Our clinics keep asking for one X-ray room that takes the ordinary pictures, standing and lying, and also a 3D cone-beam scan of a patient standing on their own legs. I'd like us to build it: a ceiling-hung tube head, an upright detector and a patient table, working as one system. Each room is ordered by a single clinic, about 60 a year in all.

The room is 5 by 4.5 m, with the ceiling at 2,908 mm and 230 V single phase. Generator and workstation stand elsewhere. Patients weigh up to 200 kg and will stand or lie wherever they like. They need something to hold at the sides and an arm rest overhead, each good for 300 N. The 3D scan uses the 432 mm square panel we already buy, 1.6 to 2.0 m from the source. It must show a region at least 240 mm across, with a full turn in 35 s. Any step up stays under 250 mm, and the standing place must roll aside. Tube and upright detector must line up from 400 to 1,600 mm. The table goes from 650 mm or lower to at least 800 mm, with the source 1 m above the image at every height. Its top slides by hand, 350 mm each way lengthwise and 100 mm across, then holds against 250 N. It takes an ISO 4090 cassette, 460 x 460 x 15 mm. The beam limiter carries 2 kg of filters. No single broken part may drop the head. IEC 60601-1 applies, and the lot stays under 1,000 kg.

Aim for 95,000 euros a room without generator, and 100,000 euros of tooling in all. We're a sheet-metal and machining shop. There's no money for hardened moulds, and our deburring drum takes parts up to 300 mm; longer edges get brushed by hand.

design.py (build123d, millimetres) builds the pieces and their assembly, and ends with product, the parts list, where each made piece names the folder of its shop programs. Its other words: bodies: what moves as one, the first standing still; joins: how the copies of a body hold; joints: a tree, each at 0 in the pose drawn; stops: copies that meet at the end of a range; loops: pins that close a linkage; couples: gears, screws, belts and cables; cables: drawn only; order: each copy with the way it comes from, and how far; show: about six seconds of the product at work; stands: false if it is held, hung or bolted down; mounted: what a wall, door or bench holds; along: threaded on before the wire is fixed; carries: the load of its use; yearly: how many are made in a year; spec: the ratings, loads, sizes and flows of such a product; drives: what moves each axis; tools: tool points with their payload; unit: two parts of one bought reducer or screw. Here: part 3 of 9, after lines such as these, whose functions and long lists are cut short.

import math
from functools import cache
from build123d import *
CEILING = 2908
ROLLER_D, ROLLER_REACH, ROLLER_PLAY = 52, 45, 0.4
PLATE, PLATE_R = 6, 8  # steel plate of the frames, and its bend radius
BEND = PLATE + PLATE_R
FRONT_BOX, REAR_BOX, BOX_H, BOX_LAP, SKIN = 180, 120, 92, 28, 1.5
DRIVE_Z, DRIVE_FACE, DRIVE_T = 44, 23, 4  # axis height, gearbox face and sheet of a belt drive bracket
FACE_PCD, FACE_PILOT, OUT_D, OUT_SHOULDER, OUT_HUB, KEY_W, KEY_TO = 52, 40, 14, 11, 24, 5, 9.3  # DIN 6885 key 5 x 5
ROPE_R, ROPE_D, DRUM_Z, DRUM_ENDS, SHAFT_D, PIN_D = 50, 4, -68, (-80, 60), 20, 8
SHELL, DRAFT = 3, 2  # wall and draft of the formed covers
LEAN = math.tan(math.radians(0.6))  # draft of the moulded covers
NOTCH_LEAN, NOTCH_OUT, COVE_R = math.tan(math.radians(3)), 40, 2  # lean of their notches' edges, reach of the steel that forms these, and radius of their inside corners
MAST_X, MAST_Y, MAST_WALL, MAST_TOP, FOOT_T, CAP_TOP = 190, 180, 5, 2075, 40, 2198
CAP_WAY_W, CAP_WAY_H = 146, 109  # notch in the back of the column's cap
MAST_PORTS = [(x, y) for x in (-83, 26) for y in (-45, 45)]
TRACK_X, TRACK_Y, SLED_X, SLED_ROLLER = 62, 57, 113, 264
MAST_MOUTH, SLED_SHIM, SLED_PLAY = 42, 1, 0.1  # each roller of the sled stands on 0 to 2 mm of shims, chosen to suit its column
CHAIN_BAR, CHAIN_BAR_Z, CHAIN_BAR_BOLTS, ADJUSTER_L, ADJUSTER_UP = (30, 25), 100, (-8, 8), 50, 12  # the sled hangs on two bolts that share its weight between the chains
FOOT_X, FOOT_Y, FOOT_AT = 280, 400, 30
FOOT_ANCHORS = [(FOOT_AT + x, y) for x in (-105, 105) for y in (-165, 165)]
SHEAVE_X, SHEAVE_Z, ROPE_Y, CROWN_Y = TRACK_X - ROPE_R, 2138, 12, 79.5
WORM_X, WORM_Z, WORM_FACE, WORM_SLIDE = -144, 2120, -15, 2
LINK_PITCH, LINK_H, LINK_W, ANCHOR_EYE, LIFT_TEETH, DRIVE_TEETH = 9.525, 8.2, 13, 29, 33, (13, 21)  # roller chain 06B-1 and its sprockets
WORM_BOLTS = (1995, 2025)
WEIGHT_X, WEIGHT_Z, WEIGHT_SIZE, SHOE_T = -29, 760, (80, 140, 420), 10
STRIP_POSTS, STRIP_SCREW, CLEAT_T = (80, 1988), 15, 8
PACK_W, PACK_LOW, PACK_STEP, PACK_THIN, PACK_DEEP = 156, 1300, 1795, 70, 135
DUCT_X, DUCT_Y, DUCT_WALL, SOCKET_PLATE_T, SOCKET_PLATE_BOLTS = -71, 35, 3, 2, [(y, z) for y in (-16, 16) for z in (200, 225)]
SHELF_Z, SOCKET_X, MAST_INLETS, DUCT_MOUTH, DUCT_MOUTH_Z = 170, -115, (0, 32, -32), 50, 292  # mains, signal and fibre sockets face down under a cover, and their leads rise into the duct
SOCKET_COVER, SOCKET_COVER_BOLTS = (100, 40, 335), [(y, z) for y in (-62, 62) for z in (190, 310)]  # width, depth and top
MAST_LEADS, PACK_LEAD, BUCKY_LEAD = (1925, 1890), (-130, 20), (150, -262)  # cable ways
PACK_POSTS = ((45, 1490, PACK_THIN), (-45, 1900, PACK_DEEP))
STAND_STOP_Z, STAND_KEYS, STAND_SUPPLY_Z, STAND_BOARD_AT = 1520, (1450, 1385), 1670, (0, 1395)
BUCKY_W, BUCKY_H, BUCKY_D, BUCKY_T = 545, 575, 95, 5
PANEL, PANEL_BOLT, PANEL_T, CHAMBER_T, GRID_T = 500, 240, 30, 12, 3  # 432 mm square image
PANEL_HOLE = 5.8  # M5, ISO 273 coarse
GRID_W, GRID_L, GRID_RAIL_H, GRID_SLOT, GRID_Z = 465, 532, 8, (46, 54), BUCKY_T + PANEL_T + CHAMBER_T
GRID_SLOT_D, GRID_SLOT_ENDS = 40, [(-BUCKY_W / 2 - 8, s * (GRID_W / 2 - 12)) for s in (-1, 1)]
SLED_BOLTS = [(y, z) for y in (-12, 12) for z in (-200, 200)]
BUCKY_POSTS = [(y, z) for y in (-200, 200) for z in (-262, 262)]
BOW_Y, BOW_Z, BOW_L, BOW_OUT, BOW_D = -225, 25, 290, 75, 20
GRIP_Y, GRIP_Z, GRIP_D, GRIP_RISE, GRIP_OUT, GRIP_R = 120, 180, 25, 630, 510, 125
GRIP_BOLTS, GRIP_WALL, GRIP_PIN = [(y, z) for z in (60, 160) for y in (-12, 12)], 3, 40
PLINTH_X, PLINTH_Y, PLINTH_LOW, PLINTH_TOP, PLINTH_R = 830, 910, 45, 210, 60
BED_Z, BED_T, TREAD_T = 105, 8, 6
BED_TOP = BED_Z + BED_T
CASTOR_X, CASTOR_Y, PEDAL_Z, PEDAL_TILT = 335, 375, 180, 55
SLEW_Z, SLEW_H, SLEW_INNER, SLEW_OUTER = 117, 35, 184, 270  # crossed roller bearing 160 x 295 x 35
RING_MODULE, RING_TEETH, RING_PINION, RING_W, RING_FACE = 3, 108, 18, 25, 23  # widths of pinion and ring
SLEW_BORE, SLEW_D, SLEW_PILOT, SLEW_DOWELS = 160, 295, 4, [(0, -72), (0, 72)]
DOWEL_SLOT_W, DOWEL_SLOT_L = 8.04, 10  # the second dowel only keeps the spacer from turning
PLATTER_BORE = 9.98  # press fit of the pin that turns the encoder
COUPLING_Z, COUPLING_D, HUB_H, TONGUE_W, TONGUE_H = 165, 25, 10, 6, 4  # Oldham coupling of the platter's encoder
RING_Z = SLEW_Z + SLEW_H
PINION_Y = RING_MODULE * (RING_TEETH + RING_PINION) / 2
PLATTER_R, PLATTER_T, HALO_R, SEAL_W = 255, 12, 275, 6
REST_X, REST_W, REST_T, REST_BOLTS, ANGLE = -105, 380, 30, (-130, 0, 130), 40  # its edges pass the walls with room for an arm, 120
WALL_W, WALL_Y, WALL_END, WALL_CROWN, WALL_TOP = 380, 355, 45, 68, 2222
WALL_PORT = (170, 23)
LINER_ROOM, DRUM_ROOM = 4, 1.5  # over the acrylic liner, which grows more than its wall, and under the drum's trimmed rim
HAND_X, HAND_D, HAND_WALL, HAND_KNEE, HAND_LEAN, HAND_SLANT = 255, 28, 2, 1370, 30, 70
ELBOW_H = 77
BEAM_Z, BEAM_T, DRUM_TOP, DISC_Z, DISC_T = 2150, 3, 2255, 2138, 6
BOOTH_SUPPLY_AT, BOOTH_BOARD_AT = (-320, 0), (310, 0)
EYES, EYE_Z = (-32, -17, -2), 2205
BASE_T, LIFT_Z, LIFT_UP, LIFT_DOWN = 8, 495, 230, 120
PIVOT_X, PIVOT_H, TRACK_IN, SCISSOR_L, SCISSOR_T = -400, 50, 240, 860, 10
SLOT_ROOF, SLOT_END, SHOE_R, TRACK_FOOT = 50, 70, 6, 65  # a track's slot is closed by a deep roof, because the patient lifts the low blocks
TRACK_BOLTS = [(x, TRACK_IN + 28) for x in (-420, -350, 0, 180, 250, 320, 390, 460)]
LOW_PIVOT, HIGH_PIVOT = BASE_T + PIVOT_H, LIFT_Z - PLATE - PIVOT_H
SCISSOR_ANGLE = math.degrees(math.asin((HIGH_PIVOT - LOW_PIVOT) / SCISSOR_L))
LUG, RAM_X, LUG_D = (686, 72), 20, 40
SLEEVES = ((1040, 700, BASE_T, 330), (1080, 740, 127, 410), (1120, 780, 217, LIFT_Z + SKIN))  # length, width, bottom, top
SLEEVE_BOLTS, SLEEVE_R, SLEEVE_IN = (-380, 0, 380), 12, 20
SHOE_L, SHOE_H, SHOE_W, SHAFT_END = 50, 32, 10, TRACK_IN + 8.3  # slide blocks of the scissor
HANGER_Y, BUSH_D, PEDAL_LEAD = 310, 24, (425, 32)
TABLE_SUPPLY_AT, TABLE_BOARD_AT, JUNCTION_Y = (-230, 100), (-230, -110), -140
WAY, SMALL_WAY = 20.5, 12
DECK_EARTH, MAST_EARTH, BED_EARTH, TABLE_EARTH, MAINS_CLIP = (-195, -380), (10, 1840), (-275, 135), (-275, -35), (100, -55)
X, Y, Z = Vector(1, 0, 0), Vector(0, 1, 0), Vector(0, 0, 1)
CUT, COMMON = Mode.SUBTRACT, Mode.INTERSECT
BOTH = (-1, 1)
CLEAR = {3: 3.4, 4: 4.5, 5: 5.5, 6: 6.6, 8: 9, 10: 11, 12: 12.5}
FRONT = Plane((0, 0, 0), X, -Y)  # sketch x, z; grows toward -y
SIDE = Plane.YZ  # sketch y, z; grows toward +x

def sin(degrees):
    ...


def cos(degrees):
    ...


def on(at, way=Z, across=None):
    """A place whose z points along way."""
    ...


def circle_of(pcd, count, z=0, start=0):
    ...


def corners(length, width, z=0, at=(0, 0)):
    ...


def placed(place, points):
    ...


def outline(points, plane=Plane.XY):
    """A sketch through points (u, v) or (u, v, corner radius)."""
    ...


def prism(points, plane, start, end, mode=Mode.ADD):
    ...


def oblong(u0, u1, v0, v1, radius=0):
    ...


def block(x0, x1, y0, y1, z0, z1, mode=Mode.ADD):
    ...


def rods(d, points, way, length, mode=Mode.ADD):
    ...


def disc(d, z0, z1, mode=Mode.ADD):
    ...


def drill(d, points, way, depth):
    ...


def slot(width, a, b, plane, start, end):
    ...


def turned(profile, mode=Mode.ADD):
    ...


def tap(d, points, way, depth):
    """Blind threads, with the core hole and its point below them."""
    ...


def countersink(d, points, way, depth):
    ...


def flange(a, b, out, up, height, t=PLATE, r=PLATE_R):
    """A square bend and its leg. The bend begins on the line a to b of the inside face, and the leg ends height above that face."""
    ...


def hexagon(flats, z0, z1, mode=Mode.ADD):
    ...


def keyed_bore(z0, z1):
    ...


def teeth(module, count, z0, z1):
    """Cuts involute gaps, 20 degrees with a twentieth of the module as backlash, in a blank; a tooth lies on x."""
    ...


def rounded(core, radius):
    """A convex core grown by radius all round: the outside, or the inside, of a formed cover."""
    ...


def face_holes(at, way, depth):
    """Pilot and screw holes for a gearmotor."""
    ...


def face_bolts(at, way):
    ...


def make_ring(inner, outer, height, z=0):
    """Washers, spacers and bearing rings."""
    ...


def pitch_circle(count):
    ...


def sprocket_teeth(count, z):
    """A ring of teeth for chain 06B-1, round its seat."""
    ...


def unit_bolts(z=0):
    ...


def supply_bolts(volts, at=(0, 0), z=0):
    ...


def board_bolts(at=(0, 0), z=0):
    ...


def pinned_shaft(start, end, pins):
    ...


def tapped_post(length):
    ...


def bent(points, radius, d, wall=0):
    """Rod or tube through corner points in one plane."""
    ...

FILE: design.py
# ======== Detector stand ========
MAST_BACK, MAST_FRONT = -MAST_X / 2, MAST_X / 2
TRACK_BACK = TRACK_X - ROLLER_D / 2 - ROLLER_PLAY
SLED_Y = MAST_Y / 2 - MAST_WALL - SLED_PLAY - (ROLLER_REACH - 0.1) - SLED_SHIM
STAND_SUPPLY = on((MAST_BACK, 0, STAND_SUPPLY_Z), -X, -Y)
STAND_BOARD = on((MAST_BACK, *STAND_BOARD_AT), -X, Z)


def mast_buffers(z):
    return [(TRACK_X, s * TRACK_Y, z) for s in BOTH]


@cache
def make_stand_foot():
    with BuildPart() as foot:
        prism(oblong(FOOT_AT - FOOT_X / 2, FOOT_AT + FOOT_X / 2, -FOOT_Y / 2, FOOT_Y / 2, 25), Plane.XY, 0, FOOT_T)
        countersink(8, [(x, y, 0) for x, y in MAST_PORTS], Z, FOOT_T)
        drill(CLEAR[10], [(x, y, 0) for x, y in FOOT_ANCHORS], Z, FOOT_T)
        tap(6, mast_buffers(FOOT_T), -Z, 10)
    return foot.part


@cache
def make_stand_column():
    a, b, inner, lip = MAST_X / 2, MAST_Y / 2, MAST_Y / 2 - MAST_WALL, TRACK_X + ROLLER_D / 2
    half = [(-a, b, 14), (a, b, 14), (a, MAST_MOUTH, 1), (lip, MAST_MOUTH, 1), (lip, inner, 2), (TRACK_BACK, inner, 2)]
    with BuildPart() as mast:
        with BuildSketch(Plane.XY.offset(FOOT_T)):
            add(outline(half + [(u, -v, r) for u, v, r in half[::-1]]))
            add(outline(oblong(MAST_WALL - a, TRACK_BACK - 5.6, -inner, inner, 9)), mode=CUT)  # well of the counterweight
            add(outline(oblong(MAST_WALL - a, DUCT_X, -DUCT_Y - 8, DUCT_Y + 8)))  # cable duct, shut off from the well
            add(outline(oblong(MAST_WALL - a, DUCT_X - DUCT_WALL, -DUCT_Y, DUCT_Y, 2)), mode=CUT)
            with Locations(MAST_PORTS):
                Circle(9)
        extrude(amount=MAST_TOP - FOOT_T)
        tap(8, [(x, y, FOOT_T) for x, y in MAST_PORTS], Z, 24)
        tap(8, [(x, y, MAST_TOP) for x, y in MAST_PORTS], -Z, 22)
        drill(5, [(TRACK_BACK, 0, z) for z in STRIP_POSTS], -X, 5.6)
        tap(6, [(-a, -45, z) for z in WORM_BOLTS] + [(-a, y, z) for y, z, _ in PACK_POSTS], X, 10)
        tap(4, placed(STAND_SUPPLY, supply_bolts(48)), X, 6)
        drill(3, placed(STAND_BOARD, board_bolts()), X, MAST_WALL)
        drill(5, [(-a, *MAST_EARTH)], X, MAST_WALL)
        drill(WAY, [(-a, 0, z) for z in MAST_LEADS], X, MAST_WALL)
        drill(DUCT_MOUTH, [(-a, 0, DUCT_MOUTH_Z)], X, MAST_WALL)
        drill(4, [(-a, y, z) for y, z in SOCKET_PLATE_BOLTS + SOCKET_COVER_BOLTS], X, MAST_WALL)
    return mast.part


@cache
def make_socket_plate():
    """Angle on the column's back; its shelf carries the stand's mains, signal and fibre sockets."""
    t, (width, depth, _) = SOCKET_PLATE_T, SOCKET_COVER
    half, face = width / 2 - SKIN - 0.5, MAST_BACK - SOCKET_PLATE_T
    with BuildPart() as plate:
        prism([(-half, SHELF_Z + 2 * t), (half, SHELF_Z + 2 * t), (half, SOCKET_PLATE_BOLTS[1][1] + 10, 6), (-half, SOCKET_PLATE_BOLTS[1][1] + 10, 6)], SIDE, face, MAST_BACK)
        flange((face, -half, SHELF_Z + 2 * t), (face, half, SHELF_Z + 2 * t), -Z, -X, depth - t - 2 * SKIN, t, t)
        drill(WAY, [(SOCKET_X, y, SHELF_Z) for y in MAST_INLETS], Z, t)
        drill(CLEAR[4], [(MAST_BACK, y, z) for y, z in SOCKET_PLATE_BOLTS], -X, t)
    return plate.part


@cache
def make_socket_cover():
    """Closes the room in which the sockets are wired."""
    t, (width, depth, top) = SKIN, SOCKET_COVER
    a, back, high = width / 2, MAST_BACK - depth + t, top - 2 * t
    with BuildPart() as cover:
        block(back - t, back, 2 * t - a, a - 2 * t, SHELF_Z, high - 3)
        block(back - t, back, 3 * t - a, a - 3 * t, high - 3, high)
        flange((back, 3 * t - a, high), (back, a - 3 * t, high), Z, X, depth - t - 0.5, t, t)
        for s in BOTH:
            flange((back, s * (a - 2 * t), SHELF_Z), (back, s * (a - 2 * t), high - 3), Y * s, X, depth - 3 * t, t, t)
            flange((MAST_BACK - 2 * t, s * a, SHELF_Z), (MAST_BACK - 2 * t, s * a, high - 3), X, Y * s, 20, t, t)
        drill(CLEAR[4], [(MAST_BACK, y, z) for y, z in SOCKET_COVER_BOLTS], -X, t)
    return cover.part


def strip_bolts():
    return [(MAST_FRONT, s * STRIP_SCREW, z) for s in BOTH for z in STRIP_POSTS]


@cache
def make_strip_cleat():
    """Stands on a post between the chains and takes the strip's two screws."""
    with BuildPart() as cleat:
        prism(oblong(-22, 22, -12, 12, 3), Plane.XY, 0, CLEAT_T)
        drill(5, [(s * STRIP_SCREW, 0, 0) for s in BOTH], Z, CLEAT_T)
        countersink(5, [(0, 0, CLEAT_T)], -Z, CLEAT_T)
    return cleat.part


@cache
def make_stand_strip():
    with BuildPart() as strip:
        block(MAST_FRONT - 8, MAST_FRONT, -30, 30, FOOT_T + 1, MAST_TOP - 1)
        drill(CLEAR[5], strip_bolts(), -X, 8)
    return strip.part


def chain_bar_bolts(y):
    return [(TRACK_X + x, y, CHAIN_BAR_Z) for x in CHAIN_BAR_BOLTS]


def adjusters(rise):
    """Points on the two chains' lines, above the middle of the chain bar."""
    return [(TRACK_X, s * ROPE_Y, CHAIN_BAR_Z + rise) for s in BOTH]


@cache
def make_chain_bar():
    (width, height), half = CHAIN_BAR, SLED_Y - PLATE
    with BuildPart() as bar:
        block(TRACK_X - width / 2, TRACK_X + width / 2, -half, half, CHAIN_BAR_Z - height / 2, CHAIN_BAR_Z + height / 2)
        drill(CLEAR[8], adjusters(-height / 2), Z, height)
        for s in BOTH:
            tap(6, chain_bar_bolts(s * half), Y * -s, 12)
    return bar.part


@cache
def make_sled():
    half, web = SLED_ROLLER + 21, SLED_X - PLATE
    with BuildPart() as sled:
        block(web, SLED_X, BEND - SLED_Y, SLED_Y - BEND, -half, half)
        for s in BOTH:
            flange((web, s * (SLED_Y - BEND), -half), (web, s * (SLED_Y - BEND), half), Y * s, -X, web - TRACK_X + 20)
        drill(CLEAR[12], [(TRACK_X, -SLED_Y, s * SLED_ROLLER) for s in BOTH], Y, 2 * SLED_Y)
        drill(CLEAR[6], chain_bar_bolts(-SLED_Y), Y, 2 * SLED_Y)
        drill(6, [(SLED_X, y, z) for y, z in SLED_BOLTS], -X, PLATE)
    return sled.part


@cache
def make_counterweight():
    x, y, z = WEIGHT_SIZE
    with BuildPart() as weight:
        block(-x / 2, x / 2, -y / 2, y / 2, 0, z)
        tap(8, [(0, s * 45, 0) for s in BOTH], Z, 18)
        tap(8, [(0, s * 45, z) for s in BOTH] + [(SHEAVE_X - ROPE_R - WEIGHT_X, s * ROPE_Y, z) for s in BOTH], -Z, 18)
    return weight.part


@cache
def make_rope_end():
    with BuildPart() as end:
        turned([(0, -14), (4, -14), (4, 0), (6, 0), (6, 6), (4, 8), (4, 34), (0, 34)])
    return end.part


@cache
def make_chain_anchor(thread):
    """Its lug takes the connecting link of a chain 06B-1."""
    with BuildPart() as anchor:
        turned([(0, -thread), (4, -thread), (4, 0), (6, 0), (6, 18), (0, 18)])
        block(-4, 4, -3, 3, 18, 34)
        drill(3.3, [(0, -3, ANCHOR_EYE)], Y, 6)
    return anchor.part


@cache
def make_weight_shoe():
    inner = MAST_Y / 2 - MAST_WALL - 0.3
    with BuildPart() as shoe:
        prism(oblong(MAST_BACK + MAST_WALL + 0.3 - WEIGHT_X, TRACK_BACK - 5.9 - WEIGHT_X, -inner, inner, 10), Plane.XY, 0, SHOE_T)
        drill(24, [(x - WEIGHT_X, y, 0) for x, y in MAST_PORTS], Z, SHOE_T)
        drill(CLEAR[8], [(0, s * 45, 0) for s in BOTH], Z, SHOE_T)
        prism(oblong(-20, 2, -24, 24, 8), Plane.XY, 0, SHOE_T, CUT)
        prism(oblong(-70, DUCT_X + 1.5 - WEIGHT_X, MAST_PORTS[0][1], MAST_PORTS[1][1]), Plane.XY, 0, SHOE_T, CUT)  # passes the cable duct
    return shoe.part


CAP_BOLT = (-42, 2176)


@cache
def make_crown():
    floor = MAST_TOP + PLATE
    with BuildPart() as crown:
        prism(oblong(MAST_BACK, 86, PLATE_R - CROWN_Y, CROWN_Y - PLATE_R), Plane.XY, MAST_TOP, floor)
        for s in BOTH:
            flange((-60, s * (CROWN_Y - PLATE_R), floor), (78, s * (CROWN_Y - PLATE_R), floor), Y * s, Z, 105)
        drill(SHAFT_D + 4, [(SHEAVE_X, -MAST_Y, SHEAVE_Z)], Y, 2 * MAST_Y)
        drill(8, [(SHEAVE_X + u, -MAST_Y, SHEAVE_Z) for u, _, _ in unit_bolts()], Y, 2 * MAST_Y)
        drill(4, [(CAP_BOLT[0], -MAST_Y, CAP_BOLT[1])], Y, 2 * MAST_Y)
        drill(CLEAR[8], [(x, y, MAST_TOP) for x, y in MAST_PORTS], Z, PLATE)
        for s in BOTH:
            slot(16, (SHEAVE_X + s * ROPE_R, -ROPE_Y - 4), (SHEAVE_X + s * ROPE_R, ROPE_Y + 4), Plane.XY, MAST_TOP, floor)
        drill(6, mast_buffers(MAST_TOP), Z, PLATE)
    return crown.part


SPROCKET_PIN, SHEAVE_PIN, PULLEY_Y = 17.5, 30, WORM_FACE - OUT_SHOULDER - OUT_HUB


@cache
def make_sheave_shaft():
    return pinned_shaft(-CROWN_Y - 4, CROWN_Y + 4, (SHEAVE_PIN, PULLEY_Y + SPROCKET_PIN))


@cache
def make_lift_sprocket():
    """Double sprocket of the two chains between sled and counterweight."""
    with BuildPart() as sprocket:
        disc(pitch_circle(LIFT_TEETH) - LINK_H - 1, -20, 20)
        disc(40, 20, 40)
        for s in BOTH:
            sprocket_teeth(LIFT_TEETH, s * ROPE_Y)
        disc(SHAFT_D, -20, 40, CUT)
        drill(PIN_D, [(0, -20, SHEAVE_PIN)], Y, 40)
    return sprocket.part


@cache
def make_drive_chain():
    """Side plates round the teeth of both sprockets."""
    span, (small_pitch, big_pitch) = math.hypot(SHEAVE_X - WORM_X, SHEAVE_Z - WORM_Z), (pitch_circle(count) / 2 for count in DRIVE_TEETH)
    lean = math.degrees(math.asin((big_pitch - small_pitch) / span))
    with BuildPart() as chain:
        for grow, width, mode in ((LINK_H / 2, LINK_W, Mode.ADD), (-LINK_H / 2, LINK_W, CUT), (2.5, 5.7, CUT)):
            big, small = big_pitch + grow, small_pitch + grow
            touch = lambda x, r, s: (x + r * sin(lean), s * r * cos(lean))
            with BuildSketch():
                with BuildLine():
                    Line(touch(0, big, 1), touch(span, small, 1))
                    ThreePointArc(touch(span, small, 1), (span + small, 0), touch(span, small, -1))
                    Line(touch(span, small, -1), touch(0, big, -1))
                    ThreePointArc(touch(0, big, -1), (-big, 0), touch(0, big, 1))
                make_face()
            extrude(amount=width / 2, both=True, mode=mode)
    return chain.part


@cache
def make_worm_bracket():
    t, low = DRIVE_T, WORM_BOLTS[0] - 15
    start = MAST_BACK - 2 * t
    with BuildPart() as bracket:
        prism([(start, low), (start - 30, low, 10), (WORM_X - 36, WORM_Z - 40, 10), (WORM_X - 36, WORM_Z + 36, 10), (start, WORM_Z + 36, 5)], FRONT, -WORM_FACE, t - WORM_FACE)
        flange((start, WORM_FACE - t, low), (start, WORM_FACE - t, WORM_BOLTS[1] + 15), X, -Y, 40, t, t)
        at = (WORM_X, WORM_FACE, WORM_Z)
        for width, (x, _, z) in [(FACE_PILOT + 0.2, at)] + [(CLEAR[5], p) for p in face_bolts(at, -Y)]:  # the motor slides along the chain to set its slack
            slot(width, (x - WORM_SLIDE / 2, z), (x + WORM_SLIDE / 2, z), FRONT, -WORM_FACE, t - WORM_FACE)
        drill(CLEAR[6], [(MAST_BACK, -45, z) for z in WORM_BOLTS], -X, t)
    return bracket.part


@cache
def cap_body(inset):
    a, b, taper = MAST_X / 2 - inset, MAST_Y / 2 - inset, (CAP_TOP - inset - MAST_TOP) * LEAN
    with BuildPart() as cap:
        loft([outline(oblong(-a, a, -b, b, 14 - inset), Plane.XY.offset(MAST_TOP)), outline(oblong(taper - a, a - taper, taper - b, b - taper, 14 - inset - taper), Plane.XY.offset(CAP_TOP - inset))], ruled=True)
        chamfer(cap.faces().sort_by(Axis.Z)[-1].edges(), 3 - 0.6 * inset)
    return cap.part


@cache
def cap_notch():
    """The drive chain passes here, inside the drive housing."""
    mouth = CAP_WAY_W / 2
    half = mouth - CAP_WAY_H * NOTCH_LEAN
    with BuildPart() as notch:
        prism([(-mouth, MAST_TOP), (mouth, MAST_TOP), (half, MAST_TOP + CAP_WAY_H, 6), (-half, MAST_TOP + CAP_WAY_H, 6)], SIDE, MAST_BACK - NOTCH_OUT, MAST_BACK + 15)
    return notch.part


@cache
def cap_moulding():
    with BuildPart() as cap:
        add(cap_body(0))
        add(cap_body(SHELL), mode=CUT)
        add(cap_notch(), mode=CUT)
    return cap.part


CAP_Y = MAST_Y / 2 - (CAP_BOLT[1] - 4 - MAST_TOP) * LEAN


@cache
def make_stand_cap():
    with BuildPart() as cap:
        add(cap_moulding())
        drill(CLEAR[4], [(CAP_BOLT[0], -MAST_Y / 2, CAP_BOLT[1])], Y, MAST_Y)
    return cap.part


PACK_R, PACK_TRIM = 12, 6


def pack_half(depth):
    return PACK_W / 2 - depth * math.tan(math.radians(DRAFT))


@cache
def pack_body(inset):
    """Drive housing of the stand: deep above for the gearmotor, shallow below for the electrics."""
    r, lean, top = PACK_R - inset, math.tan(math.radians(DRAFT)), CAP_TOP - 4 - inset
    x, rim = lambda depth: MAST_BACK - depth + inset, MAST_BACK + PACK_TRIM
    side = [(rim, PACK_LOW + inset - PACK_TRIM * lean), (x(PACK_THIN), PACK_LOW + inset + PACK_THIN * lean, 16 - inset), (x(PACK_THIN), PACK_STEP + 0.4 * inset, 20 + inset), (x(PACK_DEEP), PACK_STEP + PACK_DEEP - PACK_THIN + 0.4 * inset, 30 - inset),
            (x(PACK_DEEP), top - PACK_DEEP * lean, 45 - inset), (rim, top + PACK_TRIM * lean)]
    with BuildPart() as pack:
        prism(side, FRONT, -PACK_W, PACK_W)
        prism([(rim, inset - pack_half(-PACK_TRIM)), (rim, pack_half(-PACK_TRIM) - inset), (MAST_BACK - 200, pack_half(200) - inset), (MAST_BACK - 200, inset - pack_half(200))], Plane.XY, 0, CEILING, COMMON)
        fillet([e for e in pack.edges() if abs(e.center().Y) > 50 and e.center().X < MAST_BACK - 1], r)
    return pack.part


def pack_side(z):
    return on((MAST_BACK - 35, -pack_half(35), z), (-sin(DRAFT), -cos(DRAFT), 0))


@cache
def make_stand_pack():
    with BuildPart() as pack:
        add(pack_body(0))
        add(pack_body(SHELL), mode=CUT)
        split(bisect_by=SIDE.offset(MAST_BACK - 0.5), keep=Keep.BOTTOM)
        for d, z in [(22.5, STAND_STOP_Z)] + [(16.5, z) for z in STAND_KEYS]:
            drill(d, [pack_side(z).position], -Plane(pack_side(z)).z_dir, SHELL + 1)
        drill(CLEAR[5], [(MAST_BACK - depth, y, z) for y, z, depth in PACK_POSTS], X, SHELL)
        drill(18, [(*PACK_LEAD, PACK_LOW)], Z, 10)
    return pack.part


@cache
def make_stud_post(length):
    """Spacing bolt, M6 stud to M5 thread."""
    with BuildPart() as post:
        with BuildSketch():
            RegularPolygon(5, 6, major_radius=False)
        extrude(amount=length)
        disc(6, -8, 0)
        disc(5, length - 12, length, CUT)
    return post.part

def panel_bolts(x):
    return [(x, u, v) for u, v, _ in corners(2 * PANEL_BOLT, 2 * PANEL_BOLT)]


def bow_ends(x):
    return [(x, BOW_Y, BOW_Z + s * BOW_L / 2) for s in BOTH]


@cache
def make_bucky_plate():
    a, b = BUCKY_W / 2 - SHELL - 1.5, BUCKY_H / 2 - SHELL - 1.5
    with BuildPart() as plate:
        prism(oblong(-a, a, -b, b, 20), SIDE, 0, BUCKY_T)
        countersink(6, [(BUCKY_T, y, z) for y, z in SLED_BOLTS] + bow_ends(BUCKY_T) + [(BUCKY_T, GRIP_Y + y, z) for y, z in GRIP_BOLTS], -X, BUCKY_T)
        drill(5, panel_bolts(0), X, BUCKY_T)
        drill(CLEAR[5], [(0, y, z) for y, z in BUCKY_POSTS], X, BUCKY_T)
        drill(WAY, [(0, *BUCKY_LEAD)], X, BUCKY_T)
    return plate.part


def tray_core(length, width, depth, corner, edge):
    with BuildPart() as core:
        extrude(outline(oblong(edge - length / 2, length / 2 - edge, edge - width / 2, width / 2 - edge, corner - edge)), amount=depth - edge, taper=DRAFT)
    return core.part


@cache
def bucky_body(inset):
    return rounded(tray_core(BUCKY_W, BUCKY_H, BUCKY_D, 22, 8), 8 - inset)


@cache
def make_bucky_cover():
    with BuildPart() as cover:
        add(bucky_body(0))
        add(bucky_body(SHELL), mode=CUT)
        split(bisect_by=Plane.XY.offset(0.5), keep=Keep.TOP)
        prism(oblong(-232, 232, -232, 232, 15), Plane.XY, BUCKY_D - SHELL, BUCKY_D, CUT)
        slot(GRID_SLOT_D, *GRID_SLOT_ENDS, Plane.XY, *GRID_SLOT)  # the grid goes in here
    return cover.part


@cache
def make_bucky_post():
    return tapped_post(BUCKY_D - SHELL - BUCKY_T)


@cache
def make_bucky_face():
    with BuildPart() as face:
        prism(oblong(-260, 260, -250, 250, 5), Plane.XY, 0, 2)
    return face.part


@cache
def make_chin_rest():
    with BuildPart() as rest:
        prism([(-85, 12, 4), (-72, -10, 8), (72, -10, 8), (85, 12, 4)], Plane.XY, 0, 5)
        chamfer(rest.faces().sort_by(Axis.Z)[-1].edges(), 2)
    return rest.part


@cache
def make_grid_pull():
    """Handle of the stand's grid; its tongue lies on the grid's frame."""
    out = GRID_L / 2 + 5.5
    with BuildPart() as pull:
        prism(oblong(-60, 60, -9, 23, 10), SIDE, -out - 9, -out)
        prism(oblong(-50, 50, -2, 16, 6), SIDE, -out - 9, -out - 2, CUT)
        block(-out, -GRID_L / 2 + 22, -50, 50, GRID_T, GRID_T + 3)
    return pull.part


@cache
def make_grid():
    """Anti-scatter grid in its frame; it slides along x."""
    with BuildPart() as grid:
        prism(oblong(-GRID_L / 2, GRID_L / 2, -GRID_W / 2, GRID_W / 2, 8), Plane.XY, 0, GRID_T)
        prism(oblong(-216, 216, -216, 216), Plane.XY, GRID_T - 0.5, GRID_T, CUT)
    return grid.part


def grid_rail(across, height):
    """Lies along the edge of an ion chamber and laps the grid."""
    edge, lap = GRID_W / 2 + 0.3, GRID_T + 0.4
    prism([(edge, 0), (across / 2, 0), (across / 2, height, 1), (edge - 6, height, 1), (edge - 6, lap), (edge, lap)], SIDE, -PANEL / 2, PANEL / 2)


@cache
def make_grid_rail():
    with BuildPart() as rail:
        grid_rail(PANEL, GRID_RAIL_H)
        drill(PANEL_HOLE, [(s * PANEL_BOLT, PANEL_BOLT, 0) for s in BOTH], Z, GRID_RAIL_H)
    return rail.part


@cache
def make_panel(thickness):
    """Flat panel or ion chamber in its frame."""
    with BuildPart() as panel:
        prism(oblong(-PANEL / 2, PANEL / 2, -PANEL / 2, PANEL / 2, 8), Plane.XY, 0, thickness)
        prism(oblong(-216, 216, -216, 216), Plane.XY, thickness - 0.5, thickness, CUT)
        drill(PANEL_HOLE, corners(2 * PANEL_BOLT, 2 * PANEL_BOLT), Z, thickness)
    return panel.part


BOW_PATH = [(0, 0, -BOW_L / 2), (-BOW_OUT, 0, -BOW_L / 2), (-BOW_OUT, 0, BOW_L / 2), (0, 0, BOW_L / 2)]


@cache
def make_bow_handle():
    with BuildPart() as bow:
        add(bent(BOW_PATH, 35, BOW_D))
        tap(6, [BOW_PATH[0], BOW_PATH[-1]], -X, 14)
    return bow.part


@cache
def make_overhead_grip():
    with BuildPart() as grip:
        with BuildLine() as path:
            FilletPolyline((0, 0, 0), (0, 0, GRIP_RISE), (0, GRIP_OUT, GRIP_RISE), radius=3 * GRIP_D)
            ThreePointArc((0, GRIP_OUT, GRIP_RISE), (0, GRIP_OUT + GRIP_R, GRIP_RISE - GRIP_R), (0, GRIP_OUT, GRIP_RISE - 2 * GRIP_R))
            Line((0, GRIP_OUT, GRIP_RISE - 2 * GRIP_R), (0, 60, GRIP_RISE - 2 * GRIP_R))
        with BuildSketch():
            Circle(GRIP_D / 2)
            Circle(GRIP_D / 2 - GRIP_WALL, mode=CUT)
        sweep(path=path.wire())
        drill(CLEAR[6], [(0, -GRIP_D, GRIP_PIN)], Y, 2 * GRIP_D)
    return grip.part


@cache
def make_grip_socket():
    low = GRIP_BOLTS[0][1] - GRIP_Z - 12
    with BuildPart() as socket:
        block(-20, 20, -20, 20, low, 70)
        disc(GRIP_D + 0.5, 0, 70, CUT)
        tap(6, [(20, y, z - GRIP_Z) for y, z in GRIP_BOLTS], -X, 14)
        drill(CLEAR[6], [(0, 20, GRIP_PIN)], -Y, 20)
        drill(6, [(0, -20, GRIP_PIN)], Y, 20)
    return socket.part


@cache
def make_tube_plug():
    with BuildPart() as plug:
        turned([(0, -12), (GRIP_D / 2 - GRIP_WALL + 0.04, -12), (GRIP_D / 2 - GRIP_WALL + 0.04, 0), (GRIP_D / 2, 0), (GRIP_D / 2, 4, 3), (0, 4)])
    return plug.part


# ======== Booth ========
WALL_FEET = [(i * WALL_PORT[0], j * (WALL_Y + WALL_PORT[1])) for i in BOTH for j in BOTH]
HAND_FEET = [(i * HAND_X, j * (WALL_Y + WALL_PORT[1])) for i in BOTH for j in BOTH]
TREAD_POSTS = [(i * 300, j * 180) for i in BOTH for j in BOTH]
TREAD_Z = PLINTH_TOP - SHELL - TREAD_T
PLATTER_Z = PLINTH_TOP - PLATTER_T
BOOTH_BOARD = Pos(*BOOTH_BOARD_AT, BED_TOP) * Rot(0, 0, 90)
SKIRT_SOCKET_Z, BOOTH_INLETS, BOOTH_FUSES = 150, (215, -215), (250, 280)  # mains and signal sockets, fuses
BED_WAYS, HALO_LEAD = ((-225, 232), (45, 0), (215, 0)), (HALO_R - 6, 0)


@cache
def make_booth_bed():
    a, b = PLINTH_X / 2 - 20, PLINTH_Y / 2 - 20
    with BuildPart() as bed:
        prism(oblong(-a, a, -b, b, 45), Plane.XY, 0, BED_T)
        drill(20.5, corners(2 * CASTOR_X, 2 * CASTOR_Y), Z, BED_T)
        drill(CLEAR[8], [(x, y, 0) for x, y in WALL_FEET + HAND_FEET + TREAD_POSTS], Z, BED_T)
        drill(10, circle_of(SLEW_INNER, 6), Z, BED_T)
        drill(PIN_D, [(x, y, 0) for x, y in SLEW_DOWELS], Z, BED_T)
        drill(CLEAR[4], circle_of(42, 3), Z, BED_T)
        face_holes((0, PINION_Y, 0), Z, BED_T)
        drill(4, supply_bolts(48, BOOTH_SUPPLY_AT), Z, BED_T)
        drill(5, [(*BED_EARTH, 0)], Z, BED_T)
        drill(3, placed(Pos(0, 0, -BED_TOP) * BOOTH_BOARD, board_bolts()), Z, BED_T)
        drill(WAY, [(x, y, 0) for x, y in BED_WAYS], Z, BED_T)  # cable ways
    return bed.part


@cache
def make_castor():
    """Central-locking castor, 75 mm twin wheel; the cam in its stem works the brake."""
    with BuildPart() as castor:
        disc(56, -14, 0)
        disc(20, 0, 20)
        disc(19, 20, 92)
        rods(75, [(-20, -36, 37.5 - BED_Z)], Y, 28)
        rods(75, [(-20, 8, 37.5 - BED_Z)], Y, 28)
        prism([(22, -14), (-22, -14), (-52, -55, 15), (-25, -85, 15), (22, -45, 15)], FRONT, -8, 8)
        drill(14.1, [(0, -10, PEDAL_Z - BED_Z)], Y, 20)
    return castor.part


@cache
def make_castor_cam():
    with BuildPart() as cam:
        disc(14, -6, 6)
        hexagon(10.05, -6, 6, CUT)
    return cam.part


PEDAL_Y = -PLINTH_Y / 2 - 2


@cache
def make_brake_rod():
    with BuildPart() as rod:
        hexagon(10, -CASTOR_Y - 15, 22 - PEDAL_Y)
        tap(5, [(0, 0, 22 - PEDAL_Y)], -Z, 12)
    return rod.part


@cache
def make_pedal():
    with BuildPart() as pedal:
        disc(34, 0, 28)
        prism([(-88, 14, 4), (-88, 3, 4), (-20, -12), (20, -12), (88, 3, 4), (88, 14, 4), (40, 14), (20, 10), (-20, 10), (-40, 14)], Plane.XY, 0, 28)
        for s in BOTH:
            prism(oblong(s * 45, s * 92, 9, 18, 4), Plane.XY, 0, 46)  # tread
        hexagon(10.3, 0, 22, CUT)
        disc(CLEAR[5], 22, 28, CUT)
    return pedal.part


@cache
def make_slew_inner():
    with BuildPart() as ring:
        disc(227, 0, SLEW_H - 1)
        disc(SLEW_BORE, 0, SLEW_H, CUT)
        drill(CLEAR[10], circle_of(SLEW_INNER, 6), Z, SLEW_H)
        drill(17.5, circle_of(SLEW_INNER, 6, SLEW_H - 12), Z, 12)
    return ring.part


@cache
def make_slew_outer():
    with BuildPart() as ring:
        disc(SLEW_D, 1, SLEW_H)
        disc(227.1, 0, SLEW_H, CUT)
        drill(8, circle_of(SLEW_OUTER, 6, SLEW_H), -Z, 22)
    return ring.part


@cache
def make_slew_spacer():
    """Dowelled to the bed by a hole and a slot; its spigot centres the bearing."""
    t, spigot = SLEW_Z - BED_TOP, SLEW_BORE / 2 - 0.02
    with BuildPart() as spacer:
        turned([(62, 0), (110, 0), (110, t), (spigot, t), (spigot, t + SLEW_PILOT - 0.5), (spigot - 0.5, t + SLEW_PILOT), (62, t + SLEW_PILOT)])
        drill(CLEAR[10], circle_of(SLEW_INNER, 6), Z, t)
        drill(PIN_D, [(*SLEW_DOWELS[0], 0)], Z, t + SLEW_PILOT)
        with BuildSketch():
            with Locations(SLEW_DOWELS[1]):
                SlotOverall(DOWEL_SLOT_L, DOWEL_SLOT_W, rotation=90)
        extrude(amount=t + SLEW_PILOT, mode=CUT)
    return spacer.part


@cache
def make_gear_ring():
    tip, top = RING_MODULE * (RING_TEETH / 2 + 1), PLATTER_Z - RING_Z
    with BuildPart() as ring:
        seat = SLEW_D / 2 + 0.03  # its lip centres it on the bearing
        turned([(121, 0), (seat, 0), (seat, 0.5 - SLEW_PILOT), (seat + 0.5, -SLEW_PILOT), (153, -SLEW_PILOT), (153, 0), (tip, 0), (tip, RING_FACE), (148, RING_FACE), (148, top - 1), (147, top), (121, top), (120, top - 1), (120, 1)])
        teeth(RING_MODULE, RING_TEETH, 0, RING_FACE)
        drill(CLEAR[8], circle_of(SLEW_OUTER, 6), Z, top)
    return ring.part


CLUTCH_Z = BED_Z + OUT_SHOULDER
CLUTCH_SEAT = RING_Z - 3 - CLUTCH_Z
SPRING_T, SPRING_FITTED, PRESSURE_T = 2, 2.7, 8
CLUTCH_TOP = CLUTCH_SEAT + 3 + RING_W + SPRING_FITTED


@cache
def make_clutch_hub():
    with BuildPart() as hub:
        turned([(0, 0), (15.5, 0), (16, 0.5), (16, CLUTCH_SEAT - 6), (25, CLUTCH_SEAT - 6), (25, CLUTCH_SEAT), (12.47, CLUTCH_SEAT), (12.47, CLUTCH_TOP - 0.5), (12, CLUTCH_TOP), (0, CLUTCH_TOP)])
        keyed_bore(0, CLUTCH_TOP)
    return hub.part


@cache
def make_clutch_sleeve():
    with BuildPart() as sleeve:
        turned([(13, 0), (22, 0), (22, 3), (15.52, 3), (15.52, RING_W + 2.5), (15, RING_W + 3), (12.5, RING_W + 3), (12.5, 0.5)])
    return sleeve.part


@cache
def make_ring_pinion():
    with BuildPart() as pinion:
        disc(RING_MODULE * (RING_PINION + 2), 0, RING_W)
        teeth(RING_MODULE, RING_PINION, 0, RING_W)
        disc(31, 0, RING_W, CUT)
    return pinion.part


@cache
def make_pressure_plate():
    return make_ring(CLEAR[5], 52, PRESSURE_T)


@cache
def make_disc_spring():
    with BuildPart() as spring:
        cone = SPRING_FITTED - SPRING_T
        turned([(12.7, 0), (14, 0), (25, cone), (25, SPRING_FITTED), (23.7, SPRING_FITTED), (12.7, SPRING_T)])
    return spring.part


@cache
def make_platter_encoder():
    with BuildPart() as case:
        disc(58, 0, 50)
        disc(10.1, 30, 50, CUT)
        drill(4, circle_of(42, 3), Z, 9)
    return case.part


@cache
def make_coupling_hub():
    with BuildPart() as hub:
        disc(COUPLING_D, 0, HUB_H + TONGUE_H)
        for s in BOTH:
            block(-COUPLING_D, COUPLING_D, s * TONGUE_W / 2, s * COUPLING_D, HUB_H, HUB_H + TONGUE_H, CUT)
        disc(10, 0, HUB_H + TONGUE_H, CUT)
        drill(4, [(0, COUPLING_D / 2, HUB_H / 2)], -Y, COUPLING_D / 2)
    return hub.part


@cache
def make_coupling_disc():
    """Floats between the hubs' crossed tongues; the platter lifts straight off it."""
    with BuildPart() as middle:
        disc(COUPLING_D, 0, 11)
        block(-COUPLING_D, COUPLING_D, -TONGUE_W / 2, TONGUE_W / 2, 0, TONGUE_H + 0.2, CUT)
        block(-TONGUE_W / 2, TONGUE_W / 2, -COUPLING_D, COUPLING_D, 11 - TONGUE_H - 0.2, 11, CUT)
    return middle.part


@cache
def make_rim_seal():
    """Lip seal in the tread plate's opening, on the platter's rim."""
    r = PLATTER_R
    with BuildPart() as seal:
        turned([(r + SEAL_W, 0), (r + SEAL_W, TREAD_T), (r - 0.2, TREAD_T), (r - 0.2, TREAD_T - 1), (r + 2.5, TREAD_T - 2), (r + 2.5, 0)])
    return seal.part


@cache
def make_tread_post():
    return make_ring(14, 20, TREAD_Z - BED_TOP)


@cache
def make_tread_prop():
    with BuildPart() as prop:
        disc(20, 0, TREAD_Z - BED_TOP)
        tap(8, [(0, 0, 0)], Z, 16)
    return prop.part


def lead_ways(z):
    return [(120, s * (WALL_Y + 26), z) for s in BOTH]


@cache
def make_tread_plate():
    a, b = PLINTH_X / 2 - 22, PLINTH_Y / 2 - 22
    with BuildPart() as plate:
        prism(oblong(-a, a, -b, b, 45), Plane.XY, 0, TREAD_T)
        disc(2 * (PLATTER_R + SEAL_W), 0, TREAD_T, CUT)
        drill(CLEAR[8], [(x, y, 0) for x, y in WALL_FEET + HAND_FEET], Z, TREAD_T)
        drill(12, lead_ways(0), Z, TREAD_T)
        drill(6.5, [(*HALO_LEAD, 0)], Z, TREAD_T)
        prism(oblong(-a - 10, 22 - a, BOOTH_FUSES[0] - 14, BOOTH_FUSES[1] + 14, 5), Plane.XY, 0, TREAD_T, CUT)  # the skirt's fuse holders come down through here
    return plate.part


@cache
def plinth_body(inset):
    return rounded(tray_core(PLINTH_X, PLINTH_Y, PLINTH_TOP - PLINTH_LOW, PLINTH_R, 8), 8 - inset)


def skirt_back(y):
    """A place on the back of the skirt, looking outward."""
    return on((8 - 8 / cos(DRAFT) - PLINTH_X / 2 + (SKIRT_SOCKET_Z - PLINTH_LOW) * math.tan(math.radians(DRAFT)), y, SKIRT_SOCKET_Z), (-cos(DRAFT), 0, sin(DRAFT)))


@cache
def make_fuse_holder():
    with BuildPart() as holder:
        turned([(0, -34), (5, -34), (5, -10), (6, -10), (6, 0), (8, 0), (8, 3), (6, 3), (6, 7, 1), (0, 7)])
        block(-4, 4, -0.6, 0.6, 5.5, 7, CUT)
    return holder.part


@cache
def make_plinth_skirt():
    top = PLINTH_TOP - PLINTH_LOW
    with BuildPart() as skirt:
        add(plinth_body(0))
        add(plinth_body(SHELL), mode=CUT)
        split(bisect_by=Plane.XY.offset(0.5), keep=Keep.TOP)
        disc(2 * HALO_R + 2, top - SHELL, top, CUT)
        drill(WAY, [(x, y, top) for x, y in WALL_FEET + HAND_FEET], -Z, SHELL)  # steel washers here take the screws' pull
        for d, places in ((WAY, BOOTH_INLETS), (12.5, BOOTH_FUSES)):
            drill(d, [(skirt_back(y) * Pos(0, 0, 1)).position - Z * PLINTH_LOW for y in places], -Plane(skirt_back(0)).z_dir, SHELL + 2)
        drill(12, lead_ways(top), -Z, SHELL)
        drill(16, [(-CASTOR_X, -PLINTH_Y / 2, PEDAL_Z - PLINTH_LOW)], Y, 15)
    return skirt.part


def rest_feet(z):
    return [(REST_X - REST_T - 24, y, z) for y in REST_BOLTS]


@cache
def make_platter():
    with BuildPart() as platter:
        disc(2 * PLATTER_R, 0, PLATTER_T)
        countersink(8, circle_of(SLEW_OUTER, 6, PLATTER_T), -Z, PLATTER_T)
        drill(6, rest_feet(0), Z, PLATTER_T)
        disc(PLATTER_BORE, 0, PLATTER_T, CUT)
    return platter.part


@cache
def make_mat():
    with BuildPart() as mat:
        disc(2 * PLATTER_R - 10, 0, 2)
        block(-PLATTER_R, REST_X + 1, -PLATTER_R, PLATTER_R, 0, 2, CUT)
    return mat.part


@cache
def make_rest_angle():
    back, half = REST_X - REST_T, REST_BOLTS[-1] + 30
    with BuildPart() as angle:
        prism([(back, 0), (back, ANGLE), (back - 5, ANGLE), (back - 5, 5), (back - ANGLE, 5), (back - ANGLE, 0)], FRONT, -half, half)
        drill(CLEAR[6], rest_feet(0), Z, 5)
        drill(5, [(back, y, 26) for y in REST_BOLTS], -X, 5)
    return angle.part


@cache
def make_back_rest():
    """Carbon skins of 1.2 on foam, with hard inserts at its screws: a lean of 100 N bends it 1 mm at most."""
    height = DISC_Z - PLINTH_TOP
    with BuildPart() as rest:
        prism(oblong(-REST_W / 2, REST_W / 2, 1, height - 1, 30), SIDE, -REST_T, 0)
        drill(CLEAR[5], [(0, y, z) for y in REST_BOLTS for z in (26, height - 26)], -X, REST_T)
        for s in BOTH:
            for z in (650, 1050, 1350):
                slot(12, (s * (REST_W / 2 - 22), z - 25), (s * (REST_W / 2 - 22), z + 25), SIDE, -REST_T, 0)  # for the patient's straps
    return rest.part


@cache
def make_top_disc():
    with BuildPart() as top:
        disc(2 * PLATTER_R, 0, DISC_T)
        drill(6, rest_feet(0), Z, DISC_T)
        drill(CLEAR[5], circle_of(36, 3), Z, DISC_T)
    return top.part


@cache
def make_top_pivot():
    r = SHAFT_D / 2 - 0.01
    with BuildPart() as pivot:
        turned([(0, 0), (24.5, 0), (25, 0.5), (25, 8), (r, 8), (r, 37), (r - 1, 38), (0, 38)])
        drill(5, circle_of(36, 3), Z, 8)
    return pivot.part


def wall_crown(inset, start):
    """The wall's outline from its inner face outward: straight ends and an arched back."""
    half = WALL_W / 2 - inset
    with BuildSketch() as shape:
        with BuildLine():
            Polyline((half, WALL_END - inset), (half, start), (-half, start), (-half, WALL_END - inset))
            ThreePointArc((-half, WALL_END - inset), (0, WALL_CROWN - inset), (half, WALL_END - inset))
        make_face()
        fillet(shape.vertices().group_by(Axis.Y)[-1], 12 - inset)
    return shape.sketch


SOCKET_Z = HAND_KNEE + HAND_SLANT * cos(HAND_LEAN)
SOCKET_BOLT = SOCKET_Z + 52
LINER_HALF, LINER_FACES, LINER_H = WALL_W / 2 - 10, (3.75, 6.75), WALL_TOP - PLINTH_TOP - LINER_ROOM


@cache
def make_booth_wall():
    half, height = WALL_W / 2, WALL_TOP - PLINTH_TOP
    with BuildPart() as wall:
        with BuildSketch():
            add(wall_crown(0, 0))
            add(wall_crown(4, 11), mode=CUT)
            add(outline(oblong(16 - half, half - 16, -1, 12)), mode=CUT)
            add(outline(oblong(-LINER_HALF - 0.3, LINER_HALF + 0.3, 3.5, 7)), mode=CUT)  # grooves for the lit panel
            for s in BOTH:
                add(outline([(s * (half - 2), 14), (s * (WALL_PORT[0] - 9), 14, 8), (s * (WALL_PORT[0] - 9), 32, 8), (s * (half - 2), 32)]))
            add(outline(oblong(-12, 12, WALL_CROWN - 6, WALL_CROWN - 2)))  # seat of the lamp strip
        extrude(amount=height)
        ports = lambda z: [(s * WALL_PORT[0], WALL_PORT[1], z) for s in BOTH]
        tap(8, ports(0), Z, 28)
        tap(8, ports(height), -Z, 20)
        for s in BOTH:
            tap(5, [(s * half, WALL_PORT[1], SOCKET_BOLT - PLINTH_TOP)], X * -s, 14)
    return wall.part


@cache
def make_wall_liner():
    with BuildPart() as liner:
        block(-LINER_HALF, LINER_HALF, *LINER_FACES, 0, LINER_H)
        drill(12, [(0, 0, EYE_Z - PLINTH_TOP)], Y, 7)  # cable way
    return liner.part


@cache
def make_liner_tape():
    """Glazing tape on the liner's top edge, 6 high as sold; the head beam squeezes it by a third."""
    with BuildPart() as tape:
        block(-LINER_HALF, LINER_HALF, *LINER_FACES, 0, LINER_ROOM)
    return tape.part


@cache
def make_lamp_strip():
    with BuildPart() as strip:
        block(-6, 6, WALL_CROWN - 10, WALL_CROWN - 6, 40, 1960)
    return strip.part


HAND_PATH = [(0, 0, 0), (0, 0, HAND_KNEE - PLINTH_TOP), (-HAND_SLANT * sin(HAND_LEAN), 0, SOCKET_Z - PLINTH_TOP)]


@cache
def make_hand_rail():
    return bent(HAND_PATH, 2 * HAND_D, HAND_D, HAND_WALL)


@cache
def make_rail_foot():
    r = HAND_D / 2 - HAND_WALL - 0.1
    with BuildPart() as plug:
        turned([(0, 0), (r, 0), (r, 39), (r - 0.6, 40), (0, 40)])
        tap(8, [(0, 0, 0)], Z, 28)
    return plug.part


@cache
def make_rail_elbow():
    """Mitred end of a hand rail; its origin is the tube's end."""
    way, wall = Vector(-sin(HAND_LEAN), 0, cos(HAND_LEAN)), WALL_W / 2 - HAND_X + HAND_SLANT * sin(HAND_LEAN)
    with BuildPart() as elbow:
        rods(HAND_D, [(0, 0, 0)], way, 120)
        rods(HAND_D - 2 * HAND_WALL - 0.3, [(0, 0, 0)], -way, 12)
        block(wall - 80, wall, -20, 20, -20, 140, CUT)
        split(bisect_by=Plane.XY.offset(ELBOW_H), keep=Keep.BOTTOM)
        drill(CLEAR[5], [(wall, 0, SOCKET_BOLT - SOCKET_Z)], X, 30)
        drill(10, [(wall + 6, 0, SOCKET_BOLT - SOCKET_Z)], X, 30)
    return elbow.part


BEAM_END = WALL_Y - 2 * BEAM_T
WING_BOLTS = [(x, 310) for x in (-173, 173)]
DRUM_POSTS = [(0, s * 200) for s in BOTH]


@cache
def make_head_beam():
    half, t, top = WALL_W / 2, BEAM_T, WALL_TOP - BEAM_Z
    with BuildPart() as beam:
        block(-half, half, t - BEAM_END, BEAM_END - t, 0, t)
        disc(2 * HALO_R + 2, 0, t)
        for s in BOTH:
            flange((-half, s * (BEAM_END - t), t), (half, s * (BEAM_END - t), t), Y * s, Z, top - 2 * t, t, t)
            flange((-half, s * (BEAM_END + t), top - t), (half, s * (BEAM_END + t), top - t), Z, Y * s, 10, t, t)
            extrude(Pos(0, s * WALL_Y, top) * Rot(0, 0, 90 - 90 * s) * wall_crown(0, 5), amount=t, dir=Z)
        drill(CLEAR[8], [(x, y, top) for x, y in WALL_FEET], Z, t)
        disc(56, 0, t, CUT)
        drill(CLEAR[8], unit_bolts(), Z, t)  # room for the tips of the bearing unit's screws
        drill(12, [(0, -WALL_Y, EYE_Z - BEAM_Z)], Y, 2 * WALL_Y)  # cable ways
        drill(6.5, [(*HALO_LEAD, 0)], Z, t)
        drill(CLEAR[6], [(s * 60, 0, 0) for s in BOTH], Z, t)
        drill(CLEAR[5], [(x, y, 0) for x, y in DRUM_POSTS] + [(x, s * y, 0) for x, y in WING_BOLTS for s in BOTH], Z, t)
    return beam.part


@cache
def make_pivot_plate():
    with BuildPart() as plate:
        prism(oblong(-75, 75, -35, 35, 12), Plane.XY, 0, PLATE)
        disc(SHAFT_D + 4, 0, PLATE, CUT)
        drill(8, unit_bolts(), Z, PLATE)
        drill(6, [(s * 60, 0, 0) for s in BOTH], Z, PLATE)
    return plate.part


DRUM_H = DRUM_TOP - BEAM_Z - BEAM_T


@cache
def drum_body(inset):
    with BuildPart() as drum:
        turned([(0, 0), (HALO_R - inset, 0), (HALO_R - inset - (DRUM_H - inset) * math.tan(math.radians(DRAFT)), DRUM_H - inset, 12 - inset), (0, DRUM_H - inset)])
    return drum.part


def eye(angle):
    rise = EYE_Z - BEAM_Z - BEAM_T
    return Rot(0, 0, angle) * on((HALO_R - rise * math.tan(math.radians(DRAFT)), 0, rise), (cos(DRAFT), 0, sin(DRAFT)))


@cache
def make_head_drum():
    with BuildPart() as drum:
        add(drum_body(0))
        add(drum_body(SHELL), mode=CUT)
        split(bisect_by=Plane.XY.offset(DRUM_ROOM), keep=Keep.TOP)
        for angle in (*EYES, 90):  # the last is a cable way
            drill(16.5, [(eye(angle) * Pos(0, 0, 1)).position], -Plane(eye(angle)).z_dir, SHELL + 2)
        drill(CLEAR[5], [(x, y, DRUM_H) for x, y in DRUM_POSTS], -Z, SHELL)
    return drum.part


@cache
def make_drum_post():
    return tapped_post(DRUM_H - SHELL)


@cache
def make_head_wing():
    half, top, t = WALL_W / 2 - 1, WALL_TOP - BEAM_Z - 2, SKIN
    near, far = 210, BEAM_END - BEAM_T - 0.5
    with BuildPart() as wing:
        block(2 * t - half, half - 2 * t, near, far, top - t, top)
        disc(2 * HALO_R + 1, 0, top, CUT)
        for s in BOTH:
            flange((s * (half - 2 * t), near, top - t), (s * (half - 2 * t), far, top - t), X * s, -Z, top - 3 * t, t, t)
            flange((s * (half - t), 240, 2 * t), (s * (half - t), far, 2 * t), -Z, X * -s, 24, t, t)
        drill(3.2, [(x, y, 0) for x, y in WING_BOLTS], Z, t)
    return wing.part


# ======== Table ========
def scissor_x(height):
    return PIVOT_X + math.sqrt(SCISSOR_L ** 2 - height ** 2)


SCISSOR_RISE = HIGH_PIVOT - LOW_PIVOT
SLIDE_X, SLIDE_NEAR, SLIDE_FAR = (scissor_x(SCISSOR_RISE + d) for d in (0, LIFT_UP, -LIFT_DOWN))
MIDDLE = ((PIVOT_X + SLIDE_X) / 2, (LOW_PIVOT + HIGH_PIVOT) / 2)
INNER_ARM = Pos(PIVOT_X, 0, LOW_PIVOT) * Rot(0, -SCISSOR_ANGLE, 0)
OUTER_ARM = Pos(PIVOT_X, 0, HIGH_PIVOT) * Rot(0, SCISSOR_ANGLE, 0)
OUTER_Y = TRACK_IN - 2.3 - SCISSOR_T
INNER_Y = OUTER_Y - 2.3 - SCISSOR_T
LUG_END = INNER_Y + SCISSOR_T + 0.3
RAM_FOOT, RAM_TIP = Vector(RAM_X, 0, LOW_PIVOT), (INNER_ARM * Pos(LUG[0], 0, LUG[1])).position
RAM_L = (RAM_TIP - RAM_FOOT).length
RAM = on(RAM_FOOT, RAM_TIP - RAM_FOOT, Y)
RAM_BOLTS = [(RAM_X + x, 0) for x in (-50, 50)]
TABLE_ANCHORS = [(x, y) for x in (-480, 480) for y in (-215, 215)]  # close to the tracks
PEDAL_BAR_Y, PEDAL_BAR_BOLTS, TOE_GUARD = -SLEEVES[2][1] / 2 - 35, (-470, 470), 56  # the pedals lie before all the covers, and their back keeps toes out
PEDAL_BAR_SLOT = 3  # travel of the screw in the bar's slotted right lug


def sleeve_bolts(k, z):
    return [(x, s * (SLEEVES[k][1] / 2 - SLEEVE_IN), z) for x in SLEEVE_BOLTS for s in BOTH]


def track_bolts(z):
    return [(x, s * y, z) for x, y in TRACK_BOLTS for s in BOTH]


@cache
def make_table_base():
    length, width = SLEEVES[0][:2]
    with BuildPart() as base:
        prism(oblong(-length / 2, length / 2, PEDAL_BAR_Y - 30, width / 2, 14), Plane.XY, 0, BASE_T)
        drill(6, track_bolts(0), Z, BASE_T)
        drill(8, [(x, y, 0) for x, y in RAM_BOLTS], Z, BASE_T)
        drill(5, [(*TABLE_EARTH, 0), (MAINS_CLIP[0], MAINS_CLIP[1] - 13, 0)], Z, BASE_T)
        drill(5, sleeve_bolts(0, 0) + [(x, PEDAL_BAR_Y, 0) for x in PEDAL_BAR_BOLTS], Z, BASE_T)
        drill(CLEAR[10], [(x, y, 0) for x, y in TABLE_ANCHORS], Z, BASE_T)
        drill(4, supply_bolts(48, TABLE_SUPPLY_AT), Z, BASE_T)
        drill(3, board_bolts(TABLE_BOARD_AT), Z, BASE_T)
        prism(oblong(150, 400, -170, 170, 30), Plane.XY, 0, BASE_T, CUT)  # over the floor duct
    return base.part


def scissor_track(side):
    x0, x1, half = PIVOT_X - 50, round(SLIDE_FAR) + SLOT_END, SHOE_H / 2 + 0.2
    with BuildPart() as track:
        block(x0, x1, side * (TRACK_IN + BEND), side * (TRACK_IN + TRACK_FOOT), 0, PLATE)
        flange((x0, side * (TRACK_IN + BEND), PLATE), (x1, side * (TRACK_IN + BEND), PLATE), Y * -side, Z, PIVOT_H + SHOE_H / 2 + SLOT_ROOF - PLATE)
        drill(BUSH_D, [(PIVOT_X, -300, PIVOT_H)], Y, 600)
        prism(oblong(round(SLIDE_NEAR) - SHOE_L / 2 - 4, round(SLIDE_FAR) + SHOE_L / 2 + 4, PIVOT_H - half, PIVOT_H + half, SHOE_R), FRONT, -300, 300, CUT)
        drill(CLEAR[6], [(x, side * y, 0) for x, y in TRACK_BOLTS], Z, PLATE)
    return track.part


@cache
def make_front_track():
    return scissor_track(-1)


@cache
def make_rear_track():
    return scissor_track(1)


def scissor_arm(middle):
    with BuildSketch(FRONT) as shape:
        with Locations((SCISSOR_L / 2, 0)):
            SlotCenterToCenter(SCISSOR_L, 56)
    extrude(shape.sketch, amount=SCISSOR_T / 2, both=True)
    prism([(20, -28), (SCISSOR_L / 2, -42, 300), (SCISSOR_L - 20, -28), (SCISSOR_L - 20, 28), (SCISSOR_L / 2, 42, 300), (20, 28)], FRONT, -SCISSOR_T / 2, SCISSOR_T / 2)
    drill(SHAFT_D + 0.2, [(x, -SCISSOR_T, 0) for x in (0, SCISSOR_L)], Y, 2 * SCISSOR_T)
    drill(middle, [(SCISSOR_L / 2, -SCISSOR_T, 0)], Y, 2 * SCISSOR_T)


@cache
def make_inner_arm():
    with BuildPart() as arm:
        scissor_arm(SHAFT_D + 0.2)
        prism([(LUG[0] - 110, 20), (LUG[0] + 110, 20), (LUG[0], LUG[1] + 39, 31)], FRONT, -SCISSOR_T / 2, SCISSOR_T / 2)
        drill(LUG_D + 0.2, [(LUG[0], -SCISSOR_T, LUG[1])], Y, 2 * SCISSOR_T)
    return arm.part


@cache
def make_outer_arm():
    with BuildPart() as arm:
        scissor_arm(BUSH_D)
    return arm.part


@cache
def make_scissor_shaft():
    with BuildPart() as shaft:
        disc(SHAFT_D, -SHAFT_END, SHAFT_END)
        for s in BOTH:
            tap(8, [(0, 0, s * SHAFT_END)], Z * -s, 18)
    return shaft.part
